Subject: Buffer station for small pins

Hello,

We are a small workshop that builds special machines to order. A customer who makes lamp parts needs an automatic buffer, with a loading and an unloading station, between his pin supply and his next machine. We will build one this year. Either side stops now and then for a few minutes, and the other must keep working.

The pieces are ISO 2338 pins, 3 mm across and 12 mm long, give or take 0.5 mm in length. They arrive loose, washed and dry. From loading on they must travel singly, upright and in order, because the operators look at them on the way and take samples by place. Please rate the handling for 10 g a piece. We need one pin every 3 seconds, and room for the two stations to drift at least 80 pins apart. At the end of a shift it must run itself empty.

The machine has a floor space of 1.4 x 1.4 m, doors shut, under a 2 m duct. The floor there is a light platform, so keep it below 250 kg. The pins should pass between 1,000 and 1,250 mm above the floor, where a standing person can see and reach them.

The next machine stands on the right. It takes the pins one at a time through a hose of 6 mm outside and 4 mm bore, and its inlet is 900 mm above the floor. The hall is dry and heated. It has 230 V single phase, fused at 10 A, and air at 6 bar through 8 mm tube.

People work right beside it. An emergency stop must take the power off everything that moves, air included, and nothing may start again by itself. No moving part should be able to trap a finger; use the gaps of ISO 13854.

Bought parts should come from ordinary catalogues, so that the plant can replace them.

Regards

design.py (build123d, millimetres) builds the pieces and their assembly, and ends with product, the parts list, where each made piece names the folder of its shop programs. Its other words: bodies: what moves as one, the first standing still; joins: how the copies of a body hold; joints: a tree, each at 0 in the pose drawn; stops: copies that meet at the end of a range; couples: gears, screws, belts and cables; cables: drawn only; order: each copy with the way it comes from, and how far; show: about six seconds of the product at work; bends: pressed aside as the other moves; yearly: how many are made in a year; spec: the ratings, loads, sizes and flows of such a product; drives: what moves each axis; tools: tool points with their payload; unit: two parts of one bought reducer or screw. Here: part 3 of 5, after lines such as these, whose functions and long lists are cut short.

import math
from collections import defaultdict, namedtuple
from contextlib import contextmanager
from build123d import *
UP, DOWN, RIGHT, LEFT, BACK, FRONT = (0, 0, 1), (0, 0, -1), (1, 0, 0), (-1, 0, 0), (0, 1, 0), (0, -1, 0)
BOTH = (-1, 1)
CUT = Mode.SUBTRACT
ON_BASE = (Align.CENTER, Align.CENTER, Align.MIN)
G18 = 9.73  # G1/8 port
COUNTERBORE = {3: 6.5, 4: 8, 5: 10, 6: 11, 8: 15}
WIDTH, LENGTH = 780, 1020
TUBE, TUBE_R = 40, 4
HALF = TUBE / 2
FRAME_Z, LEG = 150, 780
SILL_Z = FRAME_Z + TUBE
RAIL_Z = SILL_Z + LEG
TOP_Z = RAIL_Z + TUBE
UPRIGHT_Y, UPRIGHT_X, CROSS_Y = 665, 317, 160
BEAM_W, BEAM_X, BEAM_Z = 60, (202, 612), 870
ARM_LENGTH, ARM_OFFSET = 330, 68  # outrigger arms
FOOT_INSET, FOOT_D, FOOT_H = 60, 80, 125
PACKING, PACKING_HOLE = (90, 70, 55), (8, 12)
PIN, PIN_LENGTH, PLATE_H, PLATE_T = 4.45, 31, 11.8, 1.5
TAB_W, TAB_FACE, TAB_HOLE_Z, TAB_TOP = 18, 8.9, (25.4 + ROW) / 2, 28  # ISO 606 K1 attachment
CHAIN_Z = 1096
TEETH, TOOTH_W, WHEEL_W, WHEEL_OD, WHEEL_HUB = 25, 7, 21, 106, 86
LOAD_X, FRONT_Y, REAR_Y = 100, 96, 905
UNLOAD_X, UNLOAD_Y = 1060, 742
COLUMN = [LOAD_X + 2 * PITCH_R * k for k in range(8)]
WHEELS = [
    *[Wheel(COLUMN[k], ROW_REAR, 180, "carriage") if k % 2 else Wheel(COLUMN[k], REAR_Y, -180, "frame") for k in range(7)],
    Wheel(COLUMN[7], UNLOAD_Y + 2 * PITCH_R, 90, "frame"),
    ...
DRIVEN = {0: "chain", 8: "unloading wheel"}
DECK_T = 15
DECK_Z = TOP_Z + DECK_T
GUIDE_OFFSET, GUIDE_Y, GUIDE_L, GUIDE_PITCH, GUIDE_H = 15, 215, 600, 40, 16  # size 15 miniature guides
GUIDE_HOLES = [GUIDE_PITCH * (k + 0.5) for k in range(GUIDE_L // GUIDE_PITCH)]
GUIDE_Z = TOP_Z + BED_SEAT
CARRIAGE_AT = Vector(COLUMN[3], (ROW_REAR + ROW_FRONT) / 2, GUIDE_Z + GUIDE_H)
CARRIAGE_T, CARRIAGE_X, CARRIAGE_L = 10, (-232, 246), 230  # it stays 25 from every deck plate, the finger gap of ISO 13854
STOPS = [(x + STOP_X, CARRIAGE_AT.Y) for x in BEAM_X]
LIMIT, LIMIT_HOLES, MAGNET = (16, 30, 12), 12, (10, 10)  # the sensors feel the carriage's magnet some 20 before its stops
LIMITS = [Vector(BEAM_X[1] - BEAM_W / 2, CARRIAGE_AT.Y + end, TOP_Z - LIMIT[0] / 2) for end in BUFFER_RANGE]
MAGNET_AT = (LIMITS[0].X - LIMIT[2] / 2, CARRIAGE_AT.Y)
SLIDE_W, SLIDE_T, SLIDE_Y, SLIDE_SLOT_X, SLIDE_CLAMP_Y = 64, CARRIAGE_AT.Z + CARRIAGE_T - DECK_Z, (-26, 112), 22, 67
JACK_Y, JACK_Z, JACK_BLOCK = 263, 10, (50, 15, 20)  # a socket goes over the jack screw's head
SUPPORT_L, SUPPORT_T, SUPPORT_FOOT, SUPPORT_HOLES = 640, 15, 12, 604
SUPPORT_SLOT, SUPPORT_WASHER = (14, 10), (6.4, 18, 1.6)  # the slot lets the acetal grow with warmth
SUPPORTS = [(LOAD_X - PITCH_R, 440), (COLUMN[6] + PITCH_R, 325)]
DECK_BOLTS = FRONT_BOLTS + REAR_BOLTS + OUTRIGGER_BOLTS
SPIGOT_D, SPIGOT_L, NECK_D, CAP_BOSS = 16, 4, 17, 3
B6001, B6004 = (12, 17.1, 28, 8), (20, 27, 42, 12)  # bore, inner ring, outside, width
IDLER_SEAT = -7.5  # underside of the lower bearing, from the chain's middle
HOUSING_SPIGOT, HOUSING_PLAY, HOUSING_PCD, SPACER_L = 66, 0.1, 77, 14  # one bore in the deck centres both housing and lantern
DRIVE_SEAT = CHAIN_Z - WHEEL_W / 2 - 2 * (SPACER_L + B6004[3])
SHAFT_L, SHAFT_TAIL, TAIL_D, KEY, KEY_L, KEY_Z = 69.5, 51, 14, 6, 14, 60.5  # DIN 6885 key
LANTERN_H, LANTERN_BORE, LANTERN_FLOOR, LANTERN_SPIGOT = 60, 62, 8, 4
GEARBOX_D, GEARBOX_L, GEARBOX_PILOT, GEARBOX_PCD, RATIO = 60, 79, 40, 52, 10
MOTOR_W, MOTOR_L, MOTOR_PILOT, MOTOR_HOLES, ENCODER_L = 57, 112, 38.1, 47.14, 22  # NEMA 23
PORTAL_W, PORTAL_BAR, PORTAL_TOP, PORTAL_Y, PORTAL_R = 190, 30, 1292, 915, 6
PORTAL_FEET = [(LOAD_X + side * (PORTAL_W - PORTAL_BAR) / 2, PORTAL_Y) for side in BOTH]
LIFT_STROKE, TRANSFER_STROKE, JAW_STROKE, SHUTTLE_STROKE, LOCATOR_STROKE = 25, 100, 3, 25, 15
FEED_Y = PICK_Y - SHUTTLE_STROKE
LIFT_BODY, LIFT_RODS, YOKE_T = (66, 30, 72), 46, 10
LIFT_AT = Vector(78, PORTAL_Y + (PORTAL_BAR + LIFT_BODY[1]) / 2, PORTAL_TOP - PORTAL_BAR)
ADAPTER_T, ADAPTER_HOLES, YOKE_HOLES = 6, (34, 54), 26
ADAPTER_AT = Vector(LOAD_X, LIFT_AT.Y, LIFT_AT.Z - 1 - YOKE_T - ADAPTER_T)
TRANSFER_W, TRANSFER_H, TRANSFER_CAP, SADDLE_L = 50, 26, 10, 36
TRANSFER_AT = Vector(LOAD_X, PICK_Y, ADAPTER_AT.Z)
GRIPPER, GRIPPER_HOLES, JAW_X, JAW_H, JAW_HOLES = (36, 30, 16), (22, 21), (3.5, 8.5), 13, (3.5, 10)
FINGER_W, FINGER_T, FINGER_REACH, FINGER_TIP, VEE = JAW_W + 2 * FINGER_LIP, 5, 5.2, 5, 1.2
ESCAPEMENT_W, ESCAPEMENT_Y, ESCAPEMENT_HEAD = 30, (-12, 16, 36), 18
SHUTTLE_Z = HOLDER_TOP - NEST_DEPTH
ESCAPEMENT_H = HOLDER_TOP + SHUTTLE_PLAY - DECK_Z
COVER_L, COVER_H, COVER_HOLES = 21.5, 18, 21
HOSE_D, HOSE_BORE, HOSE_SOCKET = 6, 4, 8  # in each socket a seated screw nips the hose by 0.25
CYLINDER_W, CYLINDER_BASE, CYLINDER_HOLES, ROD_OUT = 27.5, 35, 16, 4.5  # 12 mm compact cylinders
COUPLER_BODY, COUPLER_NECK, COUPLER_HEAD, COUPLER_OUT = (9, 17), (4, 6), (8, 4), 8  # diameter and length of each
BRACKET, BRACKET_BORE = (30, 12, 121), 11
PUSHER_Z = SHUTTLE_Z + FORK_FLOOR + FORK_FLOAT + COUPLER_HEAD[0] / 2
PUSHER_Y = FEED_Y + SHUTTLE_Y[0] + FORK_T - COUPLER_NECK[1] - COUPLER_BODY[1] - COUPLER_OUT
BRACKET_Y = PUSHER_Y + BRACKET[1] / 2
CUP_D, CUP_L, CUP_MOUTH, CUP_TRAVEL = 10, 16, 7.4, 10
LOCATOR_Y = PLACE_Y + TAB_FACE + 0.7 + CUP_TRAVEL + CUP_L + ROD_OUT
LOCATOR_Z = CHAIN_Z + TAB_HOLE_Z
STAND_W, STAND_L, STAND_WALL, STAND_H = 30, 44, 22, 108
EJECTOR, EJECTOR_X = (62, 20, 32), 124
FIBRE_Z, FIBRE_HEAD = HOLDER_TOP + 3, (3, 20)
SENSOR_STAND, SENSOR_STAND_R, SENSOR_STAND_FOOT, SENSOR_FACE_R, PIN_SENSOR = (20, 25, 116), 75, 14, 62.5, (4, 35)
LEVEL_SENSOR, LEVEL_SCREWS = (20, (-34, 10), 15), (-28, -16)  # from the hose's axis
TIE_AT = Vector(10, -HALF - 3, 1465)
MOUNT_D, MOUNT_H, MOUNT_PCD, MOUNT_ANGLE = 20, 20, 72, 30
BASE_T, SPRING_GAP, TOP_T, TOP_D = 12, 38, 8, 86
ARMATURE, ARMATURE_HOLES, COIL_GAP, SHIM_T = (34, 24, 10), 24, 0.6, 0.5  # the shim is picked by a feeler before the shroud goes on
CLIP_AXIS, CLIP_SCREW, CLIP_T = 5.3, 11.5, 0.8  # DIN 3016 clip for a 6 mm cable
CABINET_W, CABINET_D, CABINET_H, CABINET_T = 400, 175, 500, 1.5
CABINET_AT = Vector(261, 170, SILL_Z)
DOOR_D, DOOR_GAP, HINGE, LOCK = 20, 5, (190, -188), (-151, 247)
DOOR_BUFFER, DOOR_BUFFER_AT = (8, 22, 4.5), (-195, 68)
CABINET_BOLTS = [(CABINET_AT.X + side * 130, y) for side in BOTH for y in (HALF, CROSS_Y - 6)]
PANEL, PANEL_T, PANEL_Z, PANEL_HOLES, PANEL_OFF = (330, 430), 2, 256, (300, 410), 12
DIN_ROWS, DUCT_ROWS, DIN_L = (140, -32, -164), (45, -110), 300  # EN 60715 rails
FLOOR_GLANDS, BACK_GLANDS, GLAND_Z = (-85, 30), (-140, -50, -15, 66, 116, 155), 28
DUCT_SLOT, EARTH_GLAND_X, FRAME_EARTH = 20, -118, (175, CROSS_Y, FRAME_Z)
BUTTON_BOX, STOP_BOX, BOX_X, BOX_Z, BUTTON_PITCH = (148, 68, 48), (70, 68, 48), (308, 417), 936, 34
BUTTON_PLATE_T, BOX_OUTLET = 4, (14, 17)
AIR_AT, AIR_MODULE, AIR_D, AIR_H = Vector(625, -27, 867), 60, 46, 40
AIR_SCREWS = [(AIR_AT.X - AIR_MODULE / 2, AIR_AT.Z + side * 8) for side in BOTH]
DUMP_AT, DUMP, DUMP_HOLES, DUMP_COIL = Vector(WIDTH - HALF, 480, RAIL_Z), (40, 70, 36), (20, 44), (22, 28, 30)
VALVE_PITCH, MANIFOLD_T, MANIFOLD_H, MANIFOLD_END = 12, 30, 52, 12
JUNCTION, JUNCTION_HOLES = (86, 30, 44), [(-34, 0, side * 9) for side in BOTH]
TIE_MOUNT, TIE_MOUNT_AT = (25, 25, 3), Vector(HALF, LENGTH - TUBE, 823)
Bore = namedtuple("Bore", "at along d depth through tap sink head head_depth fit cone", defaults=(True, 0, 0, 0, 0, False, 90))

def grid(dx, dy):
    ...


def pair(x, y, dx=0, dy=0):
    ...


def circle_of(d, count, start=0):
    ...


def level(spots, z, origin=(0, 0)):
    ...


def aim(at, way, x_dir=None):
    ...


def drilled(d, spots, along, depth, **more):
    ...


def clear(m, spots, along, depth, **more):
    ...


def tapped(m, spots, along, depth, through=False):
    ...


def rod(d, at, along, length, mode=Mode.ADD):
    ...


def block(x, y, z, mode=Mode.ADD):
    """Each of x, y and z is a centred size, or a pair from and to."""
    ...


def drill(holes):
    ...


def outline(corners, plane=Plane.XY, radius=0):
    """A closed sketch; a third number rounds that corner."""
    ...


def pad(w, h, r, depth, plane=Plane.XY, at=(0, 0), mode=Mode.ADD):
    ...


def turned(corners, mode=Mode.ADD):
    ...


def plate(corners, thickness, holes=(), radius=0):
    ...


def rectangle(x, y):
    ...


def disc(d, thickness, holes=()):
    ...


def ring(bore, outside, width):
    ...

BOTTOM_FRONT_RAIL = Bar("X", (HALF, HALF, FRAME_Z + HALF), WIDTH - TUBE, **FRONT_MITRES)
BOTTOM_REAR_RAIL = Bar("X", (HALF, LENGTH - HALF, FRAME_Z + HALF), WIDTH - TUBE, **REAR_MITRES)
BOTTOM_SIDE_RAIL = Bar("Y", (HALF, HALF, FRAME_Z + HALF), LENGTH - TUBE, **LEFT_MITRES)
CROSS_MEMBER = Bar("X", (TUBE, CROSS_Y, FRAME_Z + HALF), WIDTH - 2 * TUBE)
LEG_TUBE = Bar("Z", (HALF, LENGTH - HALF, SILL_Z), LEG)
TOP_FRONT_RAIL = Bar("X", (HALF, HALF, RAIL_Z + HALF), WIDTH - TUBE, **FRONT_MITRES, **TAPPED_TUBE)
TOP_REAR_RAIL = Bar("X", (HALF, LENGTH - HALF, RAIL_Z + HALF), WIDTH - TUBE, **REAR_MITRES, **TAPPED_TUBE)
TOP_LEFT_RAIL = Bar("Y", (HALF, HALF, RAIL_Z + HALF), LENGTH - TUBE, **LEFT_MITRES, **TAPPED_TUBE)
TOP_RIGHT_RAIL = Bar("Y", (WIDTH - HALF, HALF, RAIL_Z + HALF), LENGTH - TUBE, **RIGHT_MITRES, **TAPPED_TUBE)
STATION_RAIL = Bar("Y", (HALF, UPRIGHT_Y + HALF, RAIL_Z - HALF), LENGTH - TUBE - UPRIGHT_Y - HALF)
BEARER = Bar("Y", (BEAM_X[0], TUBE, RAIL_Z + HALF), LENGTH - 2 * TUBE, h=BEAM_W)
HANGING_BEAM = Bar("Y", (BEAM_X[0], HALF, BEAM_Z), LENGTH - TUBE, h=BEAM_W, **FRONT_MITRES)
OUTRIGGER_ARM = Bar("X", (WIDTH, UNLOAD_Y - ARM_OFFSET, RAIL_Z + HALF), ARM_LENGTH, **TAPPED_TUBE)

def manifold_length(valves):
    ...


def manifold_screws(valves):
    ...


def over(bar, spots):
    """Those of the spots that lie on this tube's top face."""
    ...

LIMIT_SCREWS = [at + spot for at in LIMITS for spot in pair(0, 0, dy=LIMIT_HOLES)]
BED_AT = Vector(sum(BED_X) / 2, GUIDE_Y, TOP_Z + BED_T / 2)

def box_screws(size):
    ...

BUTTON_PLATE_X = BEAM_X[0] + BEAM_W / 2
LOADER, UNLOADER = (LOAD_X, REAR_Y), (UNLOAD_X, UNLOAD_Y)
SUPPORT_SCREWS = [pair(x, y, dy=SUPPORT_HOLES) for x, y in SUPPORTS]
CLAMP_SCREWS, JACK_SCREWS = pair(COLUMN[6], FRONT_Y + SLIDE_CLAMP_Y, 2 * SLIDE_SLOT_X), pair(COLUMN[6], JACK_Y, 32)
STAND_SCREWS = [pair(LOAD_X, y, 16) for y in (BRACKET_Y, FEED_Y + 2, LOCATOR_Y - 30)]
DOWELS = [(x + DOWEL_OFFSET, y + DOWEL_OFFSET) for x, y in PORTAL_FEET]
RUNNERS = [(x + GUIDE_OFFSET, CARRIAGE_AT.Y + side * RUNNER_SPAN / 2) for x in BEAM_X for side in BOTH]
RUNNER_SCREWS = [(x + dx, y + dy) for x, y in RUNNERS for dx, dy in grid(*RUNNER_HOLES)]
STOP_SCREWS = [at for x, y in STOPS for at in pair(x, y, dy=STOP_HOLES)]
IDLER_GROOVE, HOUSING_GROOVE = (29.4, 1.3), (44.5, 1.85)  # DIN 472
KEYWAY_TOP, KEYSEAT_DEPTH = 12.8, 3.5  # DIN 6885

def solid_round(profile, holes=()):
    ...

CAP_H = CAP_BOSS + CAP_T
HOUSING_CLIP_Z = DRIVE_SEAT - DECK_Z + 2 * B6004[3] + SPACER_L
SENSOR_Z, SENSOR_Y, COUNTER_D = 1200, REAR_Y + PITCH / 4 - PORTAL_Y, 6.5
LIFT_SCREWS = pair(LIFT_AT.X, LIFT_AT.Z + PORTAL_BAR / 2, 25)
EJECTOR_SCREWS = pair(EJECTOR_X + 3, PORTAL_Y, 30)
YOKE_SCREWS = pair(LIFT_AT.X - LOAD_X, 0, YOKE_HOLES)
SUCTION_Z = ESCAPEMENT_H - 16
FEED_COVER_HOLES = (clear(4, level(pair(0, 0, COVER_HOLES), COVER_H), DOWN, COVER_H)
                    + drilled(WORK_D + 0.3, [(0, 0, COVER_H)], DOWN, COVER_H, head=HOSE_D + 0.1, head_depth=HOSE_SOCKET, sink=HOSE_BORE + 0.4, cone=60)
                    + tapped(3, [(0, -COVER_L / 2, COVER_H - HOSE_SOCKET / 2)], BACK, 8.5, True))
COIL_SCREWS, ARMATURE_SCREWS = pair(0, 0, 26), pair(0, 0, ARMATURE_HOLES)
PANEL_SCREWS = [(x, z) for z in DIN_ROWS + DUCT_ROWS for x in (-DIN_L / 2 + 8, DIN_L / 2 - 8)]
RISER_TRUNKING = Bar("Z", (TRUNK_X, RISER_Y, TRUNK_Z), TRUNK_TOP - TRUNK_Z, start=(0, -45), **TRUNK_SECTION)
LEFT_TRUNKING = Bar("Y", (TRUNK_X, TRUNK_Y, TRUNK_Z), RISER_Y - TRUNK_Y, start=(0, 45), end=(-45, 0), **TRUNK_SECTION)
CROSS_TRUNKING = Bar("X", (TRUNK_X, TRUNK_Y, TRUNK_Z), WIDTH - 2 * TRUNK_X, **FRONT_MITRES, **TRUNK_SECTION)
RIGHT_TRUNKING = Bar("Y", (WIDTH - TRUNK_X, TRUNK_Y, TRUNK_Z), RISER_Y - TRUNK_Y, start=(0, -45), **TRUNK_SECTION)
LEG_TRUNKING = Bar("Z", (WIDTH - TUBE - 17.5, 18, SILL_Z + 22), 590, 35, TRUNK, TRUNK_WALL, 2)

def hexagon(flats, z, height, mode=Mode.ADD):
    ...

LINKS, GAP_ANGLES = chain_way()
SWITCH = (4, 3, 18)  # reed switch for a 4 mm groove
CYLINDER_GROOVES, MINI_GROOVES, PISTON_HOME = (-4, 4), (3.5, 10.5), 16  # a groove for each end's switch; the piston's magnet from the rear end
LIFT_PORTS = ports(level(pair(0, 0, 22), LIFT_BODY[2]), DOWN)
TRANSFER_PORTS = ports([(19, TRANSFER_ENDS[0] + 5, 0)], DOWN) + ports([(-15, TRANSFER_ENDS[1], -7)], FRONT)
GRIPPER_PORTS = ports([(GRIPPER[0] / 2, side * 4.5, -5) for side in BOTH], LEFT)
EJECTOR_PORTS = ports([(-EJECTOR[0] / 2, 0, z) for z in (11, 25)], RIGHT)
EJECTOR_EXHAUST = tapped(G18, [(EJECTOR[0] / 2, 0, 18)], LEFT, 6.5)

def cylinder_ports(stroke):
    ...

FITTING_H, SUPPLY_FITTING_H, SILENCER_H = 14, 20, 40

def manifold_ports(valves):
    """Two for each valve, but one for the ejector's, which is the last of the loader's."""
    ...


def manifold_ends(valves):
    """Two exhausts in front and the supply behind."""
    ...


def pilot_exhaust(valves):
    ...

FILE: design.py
def make_manifold(valves):
    with BuildPart() as part:
        block((-MANIFOLD_T, 0), manifold_length(valves), (24 - MANIFOLD_H, 24))
        drill(manifold_ports(valves) + manifold_ends(valves) + pilot_exhaust(valves) + clear(4, [(0, y, 0) for y in manifold_screws(valves)], LEFT, MANIFOLD_T))
    return part.part


VALVE_D, VALVE_Z = 25, (-68, -14, 10, 18)


def valve_section(k):
    with BuildPart() as part:
        pad(VALVE_D, VALVE_PITCH - 1, 1, VALVE_Z[k + 1] - VALVE_Z[k])
    return part.part


def make_valve_coil():
    with BuildPart() as part:
        add(valve_section(0))
        block((-VALVE_D, 1 - VALVE_D / 2), VALVE_PITCH, (20, 21), CUT)  # seam of the plug
        rod(4, (-VALVE_D / 2, 0, 46), LEFT, 2)  # manual override
    return part.part


def make_valve():
    return valve_section(1)


def make_valve_cap():
    return valve_section(2)


DUMP_PORTS = [hole for way, out in ((FRONT, DUMP[1]), (BACK, DUMP[1]), (RIGHT, DUMP[0]))  # inlet and two outlets
              for hole in tapped(G18, [Vector(way) * out / 2 - (0, 0, DUMP[2] / 2)], tuple(-Vector(way)), 6.5)]
DUMP_EXHAUST = tapped(G18, [(0, 0, -DUMP[2])], UP, 6.5)
DUMP_COIL_AT = DUMP_AT - (DUMP[0] / 2, 0, DUMP[2] / 2)


def make_dump_valve():
    """Without current it shuts the supply and empties both valve terminals; it fills them again slowly."""
    with BuildPart() as part:
        pad(*DUMP[:2], 3, -DUMP[2])
        drill(DUMP_PORTS + DUMP_EXHAUST + clear(4, level(pair(0, 0, *DUMP_HOLES), 0), DOWN, DUMP[2]))
    return part.part


def make_dump_valve_coil():
    return plate(rectangle(*DUMP_COIL[:2]), DUMP_COIL[2], radius=3)


AIR_INLET, = tapped(G18, [(-1.5 * AIR_MODULE, 0, 0)], RIGHT, 6.5)
AIR_OUTLET, = tapped(G18, [(1.5 * AIR_MODULE, 0, 0)], LEFT, 6.5)
SPARE_PORT, = tapped(G18, [(AIR_MODULE, 0, AIR_H / 2)], DOWN, 6.5)
EXHAUST_PORT, SWITCH_PORT = tapped(G18, [(x, 0, -AIR_H / 2) for x in (-AIR_MODULE - 8, AIR_MODULE - 2)], UP, 6.5)
GAUGE_PORT, = tapped(G18, [(0, -AIR_D / 2, 0)], BACK, 6.5)
SERVICE_THREADS = [AIR_INLET, AIR_OUTLET, SPARE_PORT, EXHAUST_PORT, SWITCH_PORT, GAUGE_PORT]
SWITCH_W, SWITCH_L, KNOB_COLLAR, GAUGE_FACE = 35, 76, 4, 31


def make_service_unit():
    """Shut-off valve, filter regulator and branch, side by side."""
    with BuildPart() as part:
        for k in (-1, 0, 1):
            pad(AIR_MODULE - 1, AIR_H, 3, AIR_D, Plane.XZ.offset(-AIR_D / 2), (k * (AIR_MODULE + 0.5), 0))
        block(2 * AIR_MODULE, AIR_D - 2, AIR_H - 2)
        block((-AIR_MODULE / 2 - 10, 14), (0, -AIR_AT.Y), AIR_H - 8)
        pad(50, AIR_D, 16, -34, Plane.XY.offset(-AIR_H / 2))
        rod(AIR_D - 1, (-AIR_MODULE, 0, AIR_H / 2), UP, KNOB_COLLAR)
        drill(SERVICE_THREADS + clear(4, [(x - AIR_AT.X, -AIR_D / 2, z - AIR_AT.Z) for x, z in AIR_SCREWS], BACK, AIR_D / 2 - AIR_AT.Y, head=COUNTERBORE[4], head_depth=6))
    return part.part


def make_service_unit_front():
    return plate(rectangle(AIR_MODULE - 12, AIR_H - 8), 1, radius=2)


def make_regulator_front():
    return plate(rectangle(AIR_MODULE - 12, AIR_H - 8), 1, drilled(17, [(0, 0, 0)], UP, 1), 2)


def make_shut_off_knob():
    with BuildPart() as part:
        turned([(0, 0), (24, 0), (24, 14, 3), (0, 14)])
        extrude(outline([(-22, 13), (22, 13), (21, 25, 3), (-20, 33, 4)], Plane.XZ), amount=6, both=True)
    return part.part


def make_regulator_knob():
    with BuildPart() as part:
        turned([(0, 0), (22, 0), (22, 18, 2), (19, 18), (19, 30), (21, 32), (20, 78, 5), (0, 78)])
        for x, y in circle_of(44, 12):
            rod(5, (x, y, 40), UP, 40, CUT)
    return part.part


def make_filter_bowl():
    with BuildPart() as part:
        turned([(20, 0), (20, -54, 17), (0, -54), (0, -51, 0), (17, -51, 14), (17, 0)])
        turned([(0, -65), (4, -65), (4, -60), (6, -60), (6, -53), (0, -53)])  # drain screw
    return part.part


def make_gauge():
    with BuildPart() as part:
        turned([(0, -5), (G18 / 2, -5), (G18 / 2, 0), (8, 0), (8, 10), (24, 10, 2), (24, GAUGE_FACE), (0, GAUGE_FACE)])
    return part.part


def make_gauge_bezel():
    with BuildPart() as part:
        turned([(22, 0), (24, 0), (24, -3), (25, -3), (25, 4, 1), (22, 4)])
    return part.part


def make_gauge_dial():
    with BuildPart() as part:
        Cylinder(22, 1, align=ON_BASE)
        with Locations((0, 0, 1)):
            with PolarLocations(18, 11, -45, 297):
                Box(5, 0.8, 0.8, mode=CUT)
    return part.part


def make_gauge_hand():
    return plate([(-7, -2), (16, -0.4), (16, 0.4), (-7, 2)], 1)


def make_pressure_switch():
    with BuildPart() as part:
        pad(SWITCH_W, SWITCH_W, 4, SWITCH_L - 3)
        pad(SWITCH_W - 2, SWITCH_W - 2, 3, SWITCH_L)  # end cover
        rod(G18, (0, 0, 0), DOWN, 5)
    return part.part


# ---- Bought units of the feeder

MOUNT_THREADS = tapped(6, [(0, 0, 0)], UP, 8)
COIL_H = SPRING_GAP - SHIM_T - ARMATURE[2] - COIL_GAP
COIL_THREADS = tapped(4, level(COIL_SCREWS, 0), UP, 10)
ARMATURE_THREADS = tapped(8, [(0, 0, ARMATURE[2])], DOWN, ARMATURE[2], True) + tapped(4, level(ARMATURE_SCREWS, ARMATURE[2]), DOWN, ARMATURE[2], True)
LEVEL_THREADS = tapped(4, [(0, y, 0) for y in LEVEL_SCREWS], UP, 8)


def make_rubber_mount():
    return solid_round([(MOUNT_D / 2, 0), (MOUNT_D / 2, MOUNT_H), (3, MOUNT_H), (3, MOUNT_H + 10)], MOUNT_THREADS)


def make_feeder_coil():
    with BuildPart() as part:
        block(ARMATURE[0], 18, (0, COIL_H))
        pad(20, 30, 5, COIL_H - 9, Plane.XY.offset(7))
        drill(COIL_THREADS)
    return part.part


def make_armature():
    return plate(rectangle(*ARMATURE[:2]), ARMATURE[2], ARMATURE_THREADS, 2)


def make_level_sensor():
    """The feed hose runs through it."""
    return plate(rectangle(*LEVEL_SENSOR[:2]), LEVEL_SENSOR[2], drilled(HOSE_D + 0.3, [(0, 0, 0)], UP, LEVEL_SENSOR[2]) + LEVEL_THREADS, 3)


def make_lead_clip():
    with BuildPart() as part:
        rod(2 * CLIP_AXIS, (0, -6, CLIP_AXIS), BACK, 12)
        block((0, CLIP_SCREW + 6), 12, (0, 2 * CLIP_T))  # both legs as one
        rod(2 * (CLIP_AXIS - CLIP_T), (0, -6, CLIP_AXIS), BACK, 12, CUT)
        rod(5.3, (CLIP_SCREW, 0, 0), UP, 2 * CLIP_T, CUT)
    return part.part


def make_lead_clip_liner():
    return ring(6, 2 * (CLIP_AXIS - CLIP_T), 14)


# ---- Bought electrics

SOCKET_L, PLUG_L, COUNTER_L, FIBRE_SENSOR_L = 8, 56, 36, 76
SOCKETS = [(11 * k - 22, side * 7 - JUNCTION[1] / 2, -JUNCTION[2] / 2) for k in range(6) for side in BOTH]
TRUNK_SOCKET = (JUNCTION[0] / 2, -JUNCTION[1] / 2, 0)


LUG_T, LUG_END, LOCK_WASHER_T = 0.8, (20, 0, 2.5), 0.7


def make_earth_lug():
    with BuildPart() as part:
        add(ring(6.4, 12, LUG_T))
        block((4, 12), 4, (0, LUG_T))
        rod(4.8, LUG_END, LEFT, 11)
    return part.part


def make_earth_lock_washer():
    return ring(6.4, 11, LOCK_WASHER_T)


def make_mains_plug():
    """CEE 7/7, with its cord at z = 0."""
    with BuildPart() as part:
        turned([(0, 0), (5.5, 0), (7, 18), (18.4, 34), (18.4, PLUG_L, 1), (0, PLUG_L)])
        for x, y in pair(0, 0, 19):
            rod(4.8, (x, y, PLUG_L), UP, 19)
    return part.part


def make_fibre_sensor():
    return solid_round([(3, -FIBRE_SENSOR_L), (3, -70), (6, -70), (6, -38)])


def make_fibre_sensor_mount():
    with BuildPart() as part:
        rod(11, (0, 0, -38), UP, 30)
        block((-8, 0), 12, (-10, 18))
        drill(clear(4, [(0, 0, z) for z in (0, 12)], LEFT, 8))
    return part.part


def make_holder_sensor():
    return disc(COUNTER_D, COUNTER_L)


def make_pin_sensor():
    return disc(*PIN_SENSOR)


def make_fibre_head():
    return disc(*FIBRE_HEAD)


def make_junction_box():
    with BuildPart() as part:
        pad(JUNCTION[0], JUNCTION[2], 4, JUNCTION[1], Plane.XZ)
        for at in SOCKETS:  # keyed M8 sockets
            rod(8, at, DOWN, SOCKET_L)
        rod(16, TRUNK_SOCKET, RIGHT, SOCKET_L)
        drill(clear(4, JUNCTION_HOLES, FRONT, JUNCTION[1]))
    return part.part


def box_threads(size):
    return tapped(4, level(box_screws(size), 0), UP, 8, True)


def control_box(size, buttons):
    width, height, depth = size
    with BuildPart() as part:
        pad(width, height, 5, depth)
        fillet(part.faces().sort_by(Axis.Z)[-1].edges(), 2)
        pad(width + 2, height + 2, 5, 0.6, Plane.XY.offset(depth - 18), mode=CUT)  # seam of the lid
        pad(width - 1, height - 1, 4.5, 0.6, Plane.XY.offset(depth - 18))
        pad(width - 6, height - 6, 16, depth - 11, Plane.XY.offset(8), mode=CUT)
        for x, y in grid(width - 14, height - 14):  # lid screws
            rod(8, (x, y, depth), DOWN, 1.5, CUT)
            block((x - 3, x + 3), (y - 0.5, y + 0.5), (depth - 2.3, depth), CUT)
        drill(box_threads(size) + drilled(22.3, [(x, -2, depth) for x in buttons], DOWN, 3))
        drill([Bore((side * width / 2, *BOX_OUTLET), (-side, 0, 0), 10, 5) for side in (BOTH if size == STOP_BOX else (1,))])
    return part.part


def make_button_box():
    return control_box(BUTTON_BOX, [k * BUTTON_PITCH for k in (-1, 0, 1)])


def make_stop_box():
    with BuildPart() as part:
        add(control_box(STOP_BOX, [0]))
        with Locations(aim((STOP_BOX[0] / 2, *BOX_OUTLET), RIGHT)):  # gland for both boxes' leads
            Cylinder(9, 16, align=ON_BASE)
            Cylinder(5, 16, align=ON_BASE, mode=CUT)
    return part.part


def make_button_bezel():
    with BuildPart() as part:
        turned([(0, -28), (11.1, -28), (11.1, 0), (14.8, 0), (14.8, 10, 2), (11.5, 10), (11.5, 3), (0, 3)])
    return part.part


def make_button():
    return solid_round([(11.4, 0), (11.4, 8, 1.5)])


def make_stop_mushroom():
    return solid_round([(11.1, -28), (11.1, 0), (17, 0), (17, 12), (15, 12), (15, 18), (20, 20), (20, 36, 4), (14, 36), (13.5, 35.3), (13, 36)])


OPENING = (349, 449)
HINGE_Z = (6, CABINET_H - 26)
ISOLATOR_AT, ISOLATOR_W = (-CABINET_W / 2, -42, 292), 44
GLAND_HOLES = (drilled(20.2, [(x, -CABINET_D / 2, 0) for x in FLOOR_GLANDS], UP, CABINET_T) + drilled(20.2, [(x, 0, GLAND_Z) for x in BACK_GLANDS], FRONT, CABINET_T)
               + drilled(12.2, [(EARTH_GLAND_X, -CABINET_D / 2, 0)], UP, CABINET_T))
CABINET_THREADS = tapped(6, [(x, -PANEL_OFF, PANEL_Z + z) for x, z in grid(*PANEL_HOLES)], BACK, 10, True)
DOOR_FACE = -CABINET_D - DOOR_GAP - DOOR_D
EARTH_STUD, DOOR_STUD, STUD_L = (-150, -110, CABINET_T), (160, DOOR_FACE + CABINET_T, 250), 14
EARTH_THREADS = [tapped(6, [Vector(at) + Vector(way) * STUD_L], tuple(-Vector(way)), 11, True) for at, way in ((EARTH_STUD, UP), (DOOR_STUD, BACK))]

def make_cabinet():
    wall, front = 2 * CABINET_T, Plane.XZ.offset(CABINET_D - CABINET_T)
    with BuildPart() as part:
        pad(CABINET_W, CABINET_H, 3, CABINET_D, Plane.XZ, (0, CABINET_H / 2))
        pad(OPENING[0] + wall, OPENING[1] + wall, 4, DOOR_GAP + DOOR_D - 0.3, front, (0, CABINET_H / 2))
        pad(CABINET_W - wall, CABINET_H - wall, 1.5, CABINET_D - wall, Plane.XZ.offset(CABINET_T), (0, CABINET_H / 2), CUT)
        pad(*OPENING, 2.5, 30, front, (0, CABINET_H / 2), CUT)
        for z in HINGE_Z:
            block((OPENING[0] / 2, HINGE[0]), (HINGE[1] - 3, HINGE[1] + 3), (z, z + 20))
            rod(9, (*HINGE, z), UP, 20)
            rod(5.1, (*HINGE, z), UP, 20, CUT)
        rod(12, EARTH_STUD, UP, STUD_L)
        for hole in CABINET_THREADS:
            rod(14, hole.at, BACK, PANEL_OFF - 1)
        drill(CABINET_THREADS + EARTH_THREADS[0] + GLAND_HOLES + drilled(22.3, [ISOLATOR_AT], RIGHT, CABINET_T) + clear(8, level(CABINET_BOLTS, 0, tuple(CABINET_AT)), UP, CABINET_T))
    return part.part


def make_cabinet_door():
    back = Plane.XZ.offset(CABINET_D + DOOR_GAP)
    with BuildPart() as part:
        pad(CABINET_W - 4, CABINET_H - 8, 3, DOOR_D, back, (0, CABINET_H / 2))
        fillet(part.faces().sort_by(Axis.Y)[0].edges(), 2)
        pad(CABINET_W - 7, CABINET_H - 11, 1.5, DOOR_D - CABINET_T, back, (0, CABINET_H / 2), CUT)
        rod(5, (*HINGE, 0), UP, CABINET_H, CUT)
        rod(12, DOOR_STUD, BACK, STUD_L)
        drill(EARTH_THREADS[1])
        rod(20, (LOCK[0], DOOR_FACE, LOCK[1]), BACK, CABINET_T, CUT)
    return part.part


def make_door_buffer():
    return plate(rectangle(*DOOR_BUFFER[:2]), DOOR_BUFFER[2], radius=2)


def make_hinge_pin():
    return solid_round([(2.5, -21), (2.5, 0), (3.5, 0), (3.5, 1)])


def make_lock_housing():
    with BuildPart() as part:
        pad(38, 42, 3, 4)
        chamfer(part.faces().sort_by(Axis.Z)[-1].edges(), 1.5)
        rod(20, (0, 0, 0), DOWN, 26)
        drill(drilled(10.1, [(0, 0, 4)], DOWN, 30, head=16, head_depth=6))
    return part.part


def make_lock_cam():
    behind = -DOOR_D - DOOR_GAP - CABINET_T - 0.05
    with BuildPart() as part:
        turned([(0, behind), (5, behind), (5, -1.95), (7, -1.95), (7, 0), (2.5, 0), (2.5, 5), (0, 5)])
        block(2, 11, (0, 4))  # double bit
        block((-33, 9), 18, (behind - 2.5, behind))
    return part.part


def make_isolator():
    with BuildPart() as part:
        pad(48, 48, 4, 4)
        rod(22.2, (0, 0, 0), DOWN, CABINET_T)
        rod(22, (0, 0, 0), DOWN, 10)
    return part.part


def make_isolator_contacts():
    return plate(rectangle(ISOLATOR_W, ISOLATOR_W), 28, drilled(22, [(0, 0, 0)], UP, 10), 3)


def make_isolator_knob():
    with BuildPart() as part:
        Cylinder(16, 5, align=ON_BASE)
        pad(10, 36, 4, 18)
    return part.part


def make_gland(m, thread_length, flats, height, bore):
    with BuildPart() as part:
        turned([(0, -thread_length), (m / 2, -thread_length), (m / 2, 0), (m / 2 + 1, 0), (m / 2 + 1, height, m / 5), (0, height)])
        hexagon(flats, 0, 5)
        hexagon(flats, 9, m / 2)
        rod(bore, (0, 0, height), DOWN, height + thread_length, CUT)  # without the rubber insert that grips and seals each cable
    return part.part


def strip_holes(depth):
    return clear(4, [(x, 0, 0) for x, _ in PANEL_SCREWS[:2]], FRONT, depth)


def make_din_rail():
    half = [(0, 13.5), (-6.5, 13.5), (-6.5, 17.5), (-7.5, 17.5), (-7.5, 12.5), (-1, 12.5)]
    with BuildPart() as part:
        extrude(outline(half + [(y, -z) for y, z in half[::-1]], Plane.YZ), amount=DIN_L / 2, both=True)
        drill(strip_holes(1))
    return part.part


def make_wiring_duct():
    with BuildPart() as part:
        block(DIN_L, (-60, 0), 25)
        block(DIN_L, (-60, -2), 22, CUT)
        with Locations((0, -36, 0)):
            with GridLocations(DUCT_SLOT, 0, DIN_L // DUCT_SLOT - 1, 1):
                Box(10, 48, 26, mode=CUT)
        drill(strip_holes(2))
    return part.part


def make_rail_device(width, height, depth):
    """A case that clips on 35 mm rail, with a row of terminals above and below its nose."""
    with BuildPart() as part:
        block(width, (12 - depth, -4), height)
        block(width, (-depth, -10), height - 30)
        block(width, (-7.5, 0), 33.8, CUT)
        block(width, (-7.5, -6.5), 35, CUT)
        with BuildSketch(Plane.XZ.offset(depth - 12)):
            with GridLocations(9, height - 15, int(width // 9), 2):
                Rectangle(5, 5)
        extrude(amount=-6, mode=CUT)
    return part.part


SLEEVE_AT, STRAP_Z = Vector(358, 197.5, 345), 200
SLEEVE = [(0, 0, 30, 22), (60, 0, 44, 26), (330, 0, 44, 26), (385, 6, 44, 26), (430, 32, 27, 22), (520, 38, 24, 20)]  # height, lean, half width, half depth


def make_sleeve_strap():
    *_, a, b = SLEEVE[1]
    with BuildPart() as part:
        with BuildSketch():
            Ellipse(a + 1.2, b + 1.2)
            Ellipse(a, b, mode=CUT)
        extrude(amount=10, both=True)
        block(28, (CABINET_AT.Y - SLEEVE_AT.Y, -b - 0.2), 20)
    return part.part


def make_cable_tie():
    """Round the feeder's post and its lead."""
    inside = outline([(TIE_AT.X, TIE_AT.Y - 4), *rectangle(TUBE, TUBE)[1:], (-HALF, -HALF)], radius=TUBE_R)
    with BuildPart() as part:
        with BuildSketch():
            add(inside)
            offset(amount=1)
            add(inside, mode=CUT)
        extrude(amount=1.25, both=True)
        block(4.5, (HALF + 0.5, HALF + 3.5), 4.5)
    return part.part


def make_bundle_tie(d):
    with BuildPart() as part:
        add(ring(d, d + 2, 2.5))
        block(4.5, (-d / 2 - 0.5, -d / 2 - 3.5), (-1, 3.5))
    return part.part


def make_tie_mount():
    with BuildPart() as part:
        pad(*TIE_MOUNT[:2], 3, TIE_MOUNT[2])
        for side in BOTH:  # an eye on each side of the screw
            block((side * 6, side * 9), 10, (TIE_MOUNT[2], TIE_MOUNT[2] + 3))
            block((side * 6, side * 9), 5, (TIE_MOUNT[2], TIE_MOUNT[2] + 1.5), CUT)
        drill(clear(4, [(0, 0, 0)], UP, TIE_MOUNT[2]))
    return part.part


def make_foil_sleeve():
    with BuildPart() as part:
        for wall, mode in ((0, Mode.ADD), (1, CUT)):
            for z, lean, a, b in SLEEVE:
                with BuildSketch(Plane.XY.offset(z)):
                    with Locations((lean, 0)):
                        Ellipse(a - wall, b - wall)
            loft(ruled=True, mode=mode)
    return part.part


# ---- Where each copy stands, in the order of assembly

PLACES, BODIES, JOINS, STEPS, WHERE = defaultdict(list), defaultdict(list), [], [[]], {}


def copy(piece, place, body="frame"):
    PLACES[piece].append(place)
    name = f"{piece}-{len(PLACES[piece])}"
    BODIES[body].append(name)
    WHERE[name] = (body, place)
    return name


def put(names, way=UP, travel=60):
    STEPS[-1].append({"put": list(names), "from": [round(v, 5) for v in way], "travel": travel})
    return list(names)


def fit(piece, place, way=UP, travel=60, body="frame"):
    return put([copy(piece, place, body)], way, travel)[0]


def join(how, one, *others):
    JOINS.extend([one, other, how] for other in others)


def screws(size, spots, way=UP, body="frame", kind="Cap screw"):
    return put([copy(f"{kind} {size}", aim(at, way), body) for at in spots], way, int(size.split("x")[1]) + 3)


def one_by_one(piece, spots, way, travel):
    return [fit(piece, aim(at, way), way, travel) for at in spots]


def within(place, spots):
    return [(place * Pos(at)).position for at in spots]


def facing(place, way):
    return (place * Pos(way)).position - place.position


@contextmanager
def bench(name, way=UP, travel=120):
    """What is built aside and then put in as one."""
    STEPS.append([])
    yield
    steps = STEPS.pop()
    STEPS[-1].append({"group": name, "steps": steps})
    STEPS[-1].append({"put": ["@" + name], "from": list(way), "travel": travel})


def mouth(unit, hole):
    return WHERE[unit][1] * aim(hole.at, -Vector(hole.along))


def fittings(unit, holes, piece="Fitting"):
    return [fit(piece, mouth(unit, hole), facing(mouth(unit, hole), UP), 8, WHERE[unit][0]) for hole in holes]


def silencers(unit, holes):
    for place in [mouth(unit, hole) for hole in holes]:
        put([copy("Silencer", place), copy("Silencer cap", place * Pos(0, 0, SILENCER_H))], facing(place, UP), 12)


def reed_switches(unit, spots, way, across):
    body, place = WHERE[unit]
    names = put([copy("Reed switch", place * aim(at, way, across), body) for at in spots], facing(place, way), 8)
    join("clamp", unit, *names)
    return names


def earth_point(at, way, toward, body="frame"):
    place = aim(at, way, toward)
    stack = [fit(piece, place * Pos(0, 0, z), way, 60, body) for piece, z in (("Earth lock washer", 0), ("Earth lug", LOCK_WASHER_T), ("Cap screw M6x10", LOCK_WASHER_T + LUG_T))]
    LUGS.append(stack[1])


AIR, SENSED, LUGS = {}, {}, []  # fittings and reed switches of each air unit; earth lugs


def assemble_frame():
    def tube(piece, bar, way=UP, move=(0, 0, 0)):
        return fit(piece, Pos(move) * Pos(bar.at), way)

    def bushes(name, bar, bolts):
        join("weld", name, *put([copy("Weld bush", Pos(at - (0, 0, TUBE))) for at in within(WHERE[name][1], over(bar, bolts))]))
        return name

    front = copy("Bottom front rail", Pos(BOTTOM_FRONT_RAIL.at))
    STEPS[-1].append({"put": [front]})
    left = tube("Bottom side rail", BOTTOM_SIDE_RAIL)
    right = fit("Bottom side rail", Location((WIDTH, LENGTH, 0), (0, 0, 180)) * Pos(BOTTOM_SIDE_RAIL.at))
    rear, cross = tube("Bottom rear rail", BOTTOM_REAR_RAIL), tube("Cross member", CROSS_MEMBER)
    for side in (left, right):
        join("weld", side, front, rear, cross)
    bushes(front, BOTTOM_FRONT_RAIL, CABINET_BOLTS)
    join("weld", bushes(cross, CROSS_MEMBER, CABINET_BOLTS), fit("Earth nut", aim(FRAME_EARTH, DOWN), DOWN))
    feet = [(x, y) for x in (HALF, WIDTH - HALF) for y in (FOOT_INSET, LENGTH - FOOT_INSET)]
    nuts = put([copy("Weld nut", aim(at, DOWN)) for at in level(feet, FRAME_Z)], DOWN)
    join("weld", left, *nuts[:2])
    join("weld", right, *nuts[2:])
    stands = [(HALF, HALF), (WIDTH - HALF, HALF), (WIDTH - HALF, LENGTH - HALF), (HALF, UPRIGHT_Y), (UPRIGHT_X, LENGTH - HALF)]
    legs = put([copy("Leg", Pos(at)) for at in level(stands, SILL_Z)] + [copy("Station leg", Pos(LEG_TUBE.at))])
    join("weld", tube("Station rail", STATION_RAIL), legs[3], legs[5])
    top = [tube("Top front rail", TOP_FRONT_RAIL), tube("Top right rail", TOP_RIGHT_RAIL), tube("Top rear rail", TOP_REAR_RAIL), tube("Top left rail", TOP_LEFT_RAIL)]
    for k, (rail, carried) in enumerate(zip((front, right, rear, left), ((0, 1), (1, 2), (2, 4, 5), (5, 3, 0)))):
        join("weld", rail, *[legs[n] for n in carried])
        join("weld", top[k], top[k - 1], *[legs[n] for n in carried])
    for name, bar in zip(top, (TOP_FRONT_RAIL, TOP_RIGHT_RAIL, TOP_REAR_RAIL, TOP_LEFT_RAIL)):
        bushes(name, bar, DECK_BOLTS)
    for x, front_hanger in zip(BEAM_X, ("Hanger", "Air hanger")):
        move = (x - BEAM_X[0], 0, 0)
        join("weld", bushes(tube("Bearer", BEARER, UP, move), BEARER, DECK_BOLTS), top[0], top[2], fit("Rail bed", Pos(BED_AT + (x, 0))))
        hangers = put([copy(front_hanger, Pos(x, HALF, BEAM_Z)), copy("Hanger", Location((x, LENGTH - HALF, BEAM_Z), (0, 0, 180)))], DOWN)
        beam = tube("Hanging beam", HANGING_BEAM, DOWN, move)
        for hanger, rail in zip(hangers, top[::2]):
            join("weld", hanger, rail, beam)
    for y in (0, 2 * ARM_OFFSET):
        join("weld", bushes(tube("Outrigger arm", OUTRIGGER_ARM, RIGHT, (0, y, 0)), OUTRIGGER_ARM, DECK_BOLTS), top[1])
    join("weld", fit("Button plate", aim((BUTTON_PLATE_X, TUBE_R + BUTTON_PLATE_T, BOX_Z), FRONT, RIGHT), FRONT), top[0], "Hanger-1")
    for k, side in enumerate(BOTH):
        join("press", fit("Tube plug", aim((WIDTH + ARM_LENGTH, UNLOAD_Y + side * ARM_OFFSET, RAIL_Z + HALF), RIGHT), RIGHT), f"Outrigger arm-{k + 1}")
    put([copy("Thin nut M12", aim(at, DOWN)) for at in level(feet, FRAME_Z - 10)], DOWN)
    for at in level(feet, PACKING[2]):
        foot = fit("Levelling foot", Pos(at), DOWN)
        join("rests", foot, fit("Packing block", Pos(at) * Pos(-PACKING[0] / 2, 0, -PACKING[2] / 2), DOWN))
    for piece, bar, way, on in (("Left trunking", LEFT_TRUNKING, UP, left), ("Right trunking", RIGHT_TRUNKING, UP, right), ("Cross trunking", CROSS_TRUNKING, UP, cross),
                                ("Riser trunking", RISER_TRUNKING, RIGHT, legs[3]), ("Leg trunking", LEG_TRUNKING, LEFT, legs[1])):
        join("glue", tube(piece, bar, way), on)  # self-adhesive base


def stand_posts(body, under, thickness):
    wheels = [wheel for k, wheel in enumerate(WHEELS) if wheel.on == body and k not in DRIVEN]
    put([copy("Idler post" if body == "frame" else "Carriage post", Pos(at), body) for at in level(wheels, under + thickness)])
    screws("M8x20" if body == "carriage" else "M8x25", level(wheels, under), DOWN, body)


def assemble_deck():
    for x in BEAM_X:
        fit("Guide rail", Pos(x + GUIDE_OFFSET, GUIDE_Y, GUIDE_Z))
        screws("M3x10", [(x + GUIDE_OFFSET, GUIDE_Y + y, GUIDE_Z + 5.5) for y in GUIDE_HOLES])
        put([copy("Guide runner", Pos(at), "carriage") for at in level(RUNNERS, GUIDE_Z) if at[0] == x + GUIDE_OFFSET], FRONT, 300)
    with bench("carriage"):
        carriage = fit("Carriage plate", Pos(CARRIAGE_AT), body="carriage")
        join("glue", carriage, fit("Magnet", Pos(*MAGNET_AT, CARRIAGE_AT.Z), body="carriage"))
        stand_posts("carriage", CARRIAGE_AT.Z, CARRIAGE_T)
        put([copy("Carriage stop", Pos(at), "carriage") for at in level(STOPS, CARRIAGE_AT.Z)], DOWN)
        screws("M6x20", level(STOP_SCREWS, CARRIAGE_AT.Z + CARRIAGE_T), body="carriage")
    screws("M3x10", level(RUNNER_SCREWS, CARRIAGE_AT.Z + CARRIAGE_T - 3.5), body="carriage")
    put([copy("Limit sensor", aim(at, LEFT, UP)) for at in LIMITS], LEFT)
    screws("M3x16", [at - (LIMIT[2], 0, 0) for at in LIMIT_SCREWS], LEFT)
    fit("Front plate", Pos(0, 0, TOP_Z))
    with bench("rear deck"):
        join("press", fit("Rear plate", Pos(*LOADER, TOP_Z)), *put([copy("Dowel", Pos(at)) for at in level(DOWELS, DECK_Z - 12)]))
        put([copy(piece, Pos(at)) for piece, at in zip(("Portal leg", "Sensor leg"), level(PORTAL_FEET, DECK_Z))])
        screws("M8x25", level(PORTAL_FEET, TOP_Z), DOWN, kind="Countersunk screw")
    fit("Outrigger plate", Pos(*UNLOADER, TOP_Z))
    screws("M8x25", level(DECK_BOLTS, DECK_Z))
    put([copy("Chain support", aim((x - SUPPORT_T / 2, y, DECK_Z), RIGHT, BACK)) for x, y in SUPPORTS])
    feet = sum(SUPPORT_SCREWS, [])
    put([copy("Support sleeve", Pos(at)) for at in level(feet, DECK_Z)], UP, 28)
    put([copy("Support washer", Pos(at)) for at in level(feet, DECK_Z + SUPPORT_FOOT)])
    screws("M6x25", level(feet, DECK_Z + SUPPORT_FOOT + SUPPORT_WASHER[2]))
    stand_posts("frame", TOP_Z, DECK_T)


JACK_AT = Vector(COLUMN[6], JACK_Y + JACK_BLOCK[1] / 2, DECK_Z + JACK_Z)


def assemble_take_up():
    fit("Take-up slide", Pos(COLUMN[6], FRONT_Y, DECK_Z), body="take-up")
    clamps = screws("M6x30", level(CLAMP_SCREWS, DECK_Z + SLIDE_T))
    with bench("jack", BACK, 60):
        fit("Jack block", Pos(COLUMN[6] - JACK_BLOCK[0] / 2, JACK_Y, DECK_Z + JACK_BLOCK[2] / 2))
        fit("Jack screw", aim(JACK_AT, BACK), BACK, 115, "jack screw")
        for piece, y in (("Nut M6", 0.1), ("Thin nut M6", 5.3)):  # jammed together as the thrust collar
            fit(piece, aim(JACK_AT - (0, JACK_BLOCK[1] + y, 0), FRONT), FRONT, 110, "jack screw")
    screws("M6x30", level(JACK_SCREWS, DECK_Z + JACK_BLOCK[2]))
    stand_posts("take-up", DECK_Z, SLIDE_T)
    return clamps


def wheel_place(k):
    return Location((WHEELS[k].x, WHEELS[k].y, CHAIN_Z), (0, 0, GAP_ANGLES[k]))


def cap_wheel(wheel, z, body):
    fit("Wheel cap", Pos(wheel.x, wheel.y, z), body=body)
    screws("M6x16", level([wheel], z + CAP_H), UP, body, "Countersunk screw")


def assemble_idler(k):
    wheel, body = WHEELS[k], f"idler {k}"
    at = Pos(wheel.x, wheel.y, CHAIN_Z + IDLER_SEAT)
    with bench(body, travel=50):
        sprocket_copy = fit("Idler sprocket", wheel_place(k), body=body)
        for z in (B6001[3], 0):
            outer, _ = put([copy("Idler bearing outer", at * Pos(0, 0, z), body), copy("Idler bearing inner", at * Pos(0, 0, z), wheel.on)], DOWN, 30)
            join("press", sprocket_copy, outer)
        fit("Idler circlip", at * Pos(0, 0, 0.1 - IDLER_GROOVE[1]), DOWN, 10, body)
    cap_wheel(wheel, CHAIN_Z + IDLER_SEAT + 2 * B6001[3], wheel.on)
    return sprocket_copy


def assemble_drive(k):
    wheel, body, rotor = WHEELS[k], DRIVEN[k], DRIVEN[k] + " rotor"
    gearbox_z = TOP_Z - LANTERN_H
    motor_z = gearbox_z - GEARBOX_L

    def at(z):
        return Pos(wheel.x, wheel.y, z)

    shaft_place = wheel_place(k) * Pos(0, 0, DRIVE_SEAT - CHAIN_Z)
    with bench(body + " spindle"):
        housing, inners = fit("Drive housing", at(DECK_Z)), []
        for z in (DRIVE_SEAT, DRIVE_SEAT + B6004[3] + SPACER_L):
            outer, inner = put([copy("Drive bearing outer", at(z)), copy("Drive bearing inner", at(z), body)])
            join("press", housing, outer)
            inners.append(inner)
            fit("Shaft spacer", at(z + B6004[3]), body=body)
        fit("Drive circlip", at(DECK_Z + HOUSING_CLIP_Z), UP, 25)
        shaft = fit("Drive shaft", shaft_place, DOWN, 90, body)
        join("press", shaft, *inners)
        fit("Key", shaft_place * Pos(B6004[0] / 2 - KEYSEAT_DEPTH, 0, KEY_Z), facing(shaft_place, RIGHT), 20, body)
        sprocket_copy = fit("Drive sprocket", wheel_place(k), body=body)
        cap_wheel(wheel, CHAIN_Z + WHEEL_W / 2 - CAP_BOSS, body)
    coupling = fit("Safety coupling", at(gearbox_z + 10), DOWN, 40, body)
    join("clamp", coupling, shaft)
    with bench(body + " gear motor", DOWN):
        _, carrier, sun = put([copy("Gearbox case", at(gearbox_z)), copy("Gearbox carrier", at(gearbox_z), body), copy("Gearbox sun", at(gearbox_z), rotor)])
        fit("Motor lantern", at(gearbox_z))
        screws("M5x16", within(at(gearbox_z), level(circle_of(GEARBOX_PCD, 4, 45), LANTERN_FLOOR)))
        motor = put([copy("Motor stator", at(motor_z)), copy("Motor rotor", at(motor_z), rotor), copy("Motor encoder", at(motor_z - MOTOR_L))], DOWN, 40)
        screws("M4x12", within(at(motor_z), level(grid(MOTOR_HOLES, MOTOR_HOLES), -5)), DOWN)
    join("clamp", coupling, carrier)
    join("clamp", sun, motor[1])
    one_by_one("Cap screw M6x90", within(at(gearbox_z), level(circle_of(HOUSING_PCD, 4), 0)), DOWN, 180)
    return sprocket_copy


def assemble_chain():
    links, alike = [Pos(0, 0, CHAIN_Z) * link for link in LINKS[1::2]], defaultdict(list)
    with bench("chain"):  # on the bench the chain lies open, with every tab in reach
        fit("Chain", Pos(0, 0, CHAIN_Z))
        put([copy("Holder", link * Pos(0, 0, PIN_LENGTH / 2)) for link in links], UP, 20)
        for link in links:
            alike[tuple(round(v, 4) for v in facing(link, BACK))].append(copy("Holder screw", link * aim((0, TAB_FACE, TAB_HOLE_Z), BACK)))
        for way, names in alike.items():
            put(names, way, 10)
    STEPS[-1][-1] = {"put": ["@chain"], "in_place": "wound"}  # the take-up gives the slack to lay the endless chain round the wheels


def assemble_gripper(place, body, name, finger_piece):
    hands = [place, place * Rot(0, 0, 180)]
    jaws = [name + " jaw 1", name + " jaw 2"]
    case = put([copy("Gripper body", place, body)] + [copy("Gripper jaw", hand, jaw) for hand, jaw in zip(hands, jaws)], DOWN)[0]
    screws("M3x20", within(place, level(grid(*GRIPPER_HOLES), 2 - GRIPPER[2])), DOWN, body)
    for hand, jaw in zip(hands, jaws):
        seat = hand * Pos(JAW_X[1], 0, -GRIPPER[2])
        fit(finger_piece, seat, facing(hand, RIGHT), 30, jaw)
        screws("M3x10", within(seat, [(FINGER_T, 0, -z) for z in JAW_HOLES]), facing(hand, RIGHT), jaw)
    AIR[name] = fittings(case, GRIPPER_PORTS)


def assemble_cylinder(name, place, stroke, travel, way):
    case, _ = put([copy(f"{name.capitalize()} cylinder", place), copy(f"{name.capitalize()} rod", place, name)], way, 40)
    AIR[name], home = fittings(case, cylinder_ports(stroke)), PISTON_HOME - CYLINDER_BASE - stroke
    SENSED[name] = reed_switches(case, [(x, CYLINDER_W / 2 - SWITCH[1], home + end) for x, end in zip(CYLINDER_GROOVES, (0, travel))], BACK, RIGHT)


def assemble_loader():
    with bench("escapement"):
        fit("Escapement body", Pos(LOAD_X, FEED_Y, DECK_Z))
        fit("Elbow", aim((LOAD_X - ESCAPEMENT_W / 2, FEED_Y, DECK_Z + SUCTION_Z), LEFT, UP), LEFT, 8)
        fit("Shuttle", Pos(LOAD_X, FEED_Y, SHUTTLE_Z), body="escapement")
        fit("Cap screw M3x8", mouth(fit("Feed cover", Pos(LOAD_X, FEED_Y, DECK_Z + ESCAPEMENT_H)), FEED_COVER_HOLES[-1]), FRONT, 10)
        screws("M4x25", level(pair(LOAD_X, FEED_Y, COVER_HOLES), DECK_Z + ESCAPEMENT_H + COVER_H))
    screws("M6x25", level(STAND_SCREWS[1], TOP_Z), DOWN)
    with bench("pusher"):
        nose = aim((LOAD_X, PUSHER_Y, PUSHER_Z), BACK, LEFT)
        assemble_cylinder("escapement", nose, SHUTTLE_STROKE, SHUTTLE_STROKE, FRONT)
        fit("Thin nut M5", nose * aim((0, 0, COUPLER_OUT), DOWN), BACK, 12, "escapement")
        fit("Rod coupler", nose * Pos(0, 0, COUPLER_OUT), BACK, 12, "escapement")
        fit("Cylinder bracket", Pos(LOAD_X, BRACKET_Y, DECK_Z), BACK)
        screws("M4x20", within(nose, level(grid(CYLINDER_HOLES, CYLINDER_HOLES), BRACKET[1])), BACK)
    screws("M6x25", level(STAND_SCREWS[0], TOP_Z), DOWN)
    with bench("locator", BACK, 20):
        fit("Locator stand", Pos(LOAD_X, LOCATOR_Y, DECK_Z))
        assemble_cylinder("locator", aim((LOAD_X, LOCATOR_Y, LOCATOR_Z), FRONT, DOWN), LOCATOR_STROKE, CUP_TRAVEL, BACK)
        screws("M4x30", [(LOAD_X + x, LOCATOR_Y - STAND_WALL, LOCATOR_Z + z) for x, z in grid(CYLINDER_HOLES, CYLINDER_HOLES)], FRONT)
        fit("Locator cup", aim((LOAD_X, LOCATOR_Y - ROD_OUT, LOCATOR_Z), FRONT), FRONT, 30, "locator")
    screws("M6x25", level(STAND_SCREWS[2], TOP_Z), DOWN)

    fit("Portal beam", Pos(LOAD_X, PORTAL_Y, LIFT_AT.Z))
    screws("M8x35", level(PORTAL_FEET, PORTAL_TOP - 9))
    with bench("handling unit", BACK, 20):
        lift, _ = put([copy("Lift body", Pos(LIFT_AT)), copy("Lift yoke", Pos(LIFT_AT), "insertion")])
        fit("Adapter plate", Pos(ADAPTER_AT), DOWN, body="insertion")
        screws("M5x16", within(Pos(ADAPTER_AT), level(YOKE_SCREWS, 0)), DOWN, "insertion", "Countersunk screw")
        slide, _ = put([copy("Transfer body", Pos(TRANSFER_AT), "insertion"), copy("Transfer saddle", Pos(TRANSFER_AT), "transfer")], DOWN)
        screws("M4x12", within(Pos(ADAPTER_AT), level(grid(*ADAPTER_HOLES), ADAPTER_T)), body="insertion")
        assemble_gripper(Pos(TRANSFER_AT - (0, 0, TRANSFER_H)), "transfer", "loader", "Long finger")
        SENSED["insertion"] = reed_switches(lift, [(0, LIFT_BODY[1] / 2 - SWITCH[1], z) for z in (28, 28 + LIFT_STROKE)], BACK, RIGHT)
        SENSED["transfer"] = reed_switches(slide, [(3.5 - TRANSFER_W / 2, y, -7) for y in (0, TRANSFER_STROKE)], LEFT, UP)
    screws("M5x40", [(x, LIFT_AT.Y + LIFT_BODY[1] / 2, z) for x, z in LIFT_SCREWS], BACK)
    AIR["insertion"], AIR["transfer"] = fittings(lift, LIFT_PORTS), fittings(slide, TRANSFER_PORTS)
    ejector = fit("Vacuum ejector", Pos(EJECTOR_X, PORTAL_Y, PORTAL_TOP))
    screws("M4x35", level(EJECTOR_SCREWS, PORTAL_TOP + EJECTOR[2] - 4))
    AIR["ejector"] = fittings(ejector, EJECTOR_PORTS)
    silencers(ejector, EJECTOR_EXHAUST)
    put([copy("Fibre sensor mount", Pos(FIBRE_SENSOR_AT)), copy("Fibre sensor", Pos(FIBRE_SENSOR_AT))], RIGHT, 20)
    screws("M4x14", [FIBRE_SENSOR_AT + (0, 0, z) for z in (0, 12)], RIGHT)
    fit("Holder sensor", aim(COUNTER_AT, RIGHT), RIGHT, 36)
    fit("Fibre head", aim(FIBRE_HEAD_AT, RIGHT), RIGHT, 36)
    for at, d in ((COUNTER_AT, COUNTER_D), (FIBRE_HEAD_AT, FIBRE_HEAD[0])):
        fit("Set screw", aim((PORTAL_FEET[1][0], at.Y + d / 2 + 16, at.Z), BACK), BACK, 25)


FIBRE_SENSOR_AT = Vector(LOAD_X + PORTAL_W / 2 + 8, PORTAL_Y + 5, SENSOR_Z)
COUNTER_AT = Vector(LOAD_X + PORTAL_W / 2 - PORTAL_BAR - 2.5, PORTAL_Y + SENSOR_Y, LOCATOR_Z)
FIBRE_HEAD_AT = Vector(LOAD_X + PORTAL_W / 2 - PORTAL_BAR, COUNTER_AT.Y, FIBRE_Z)
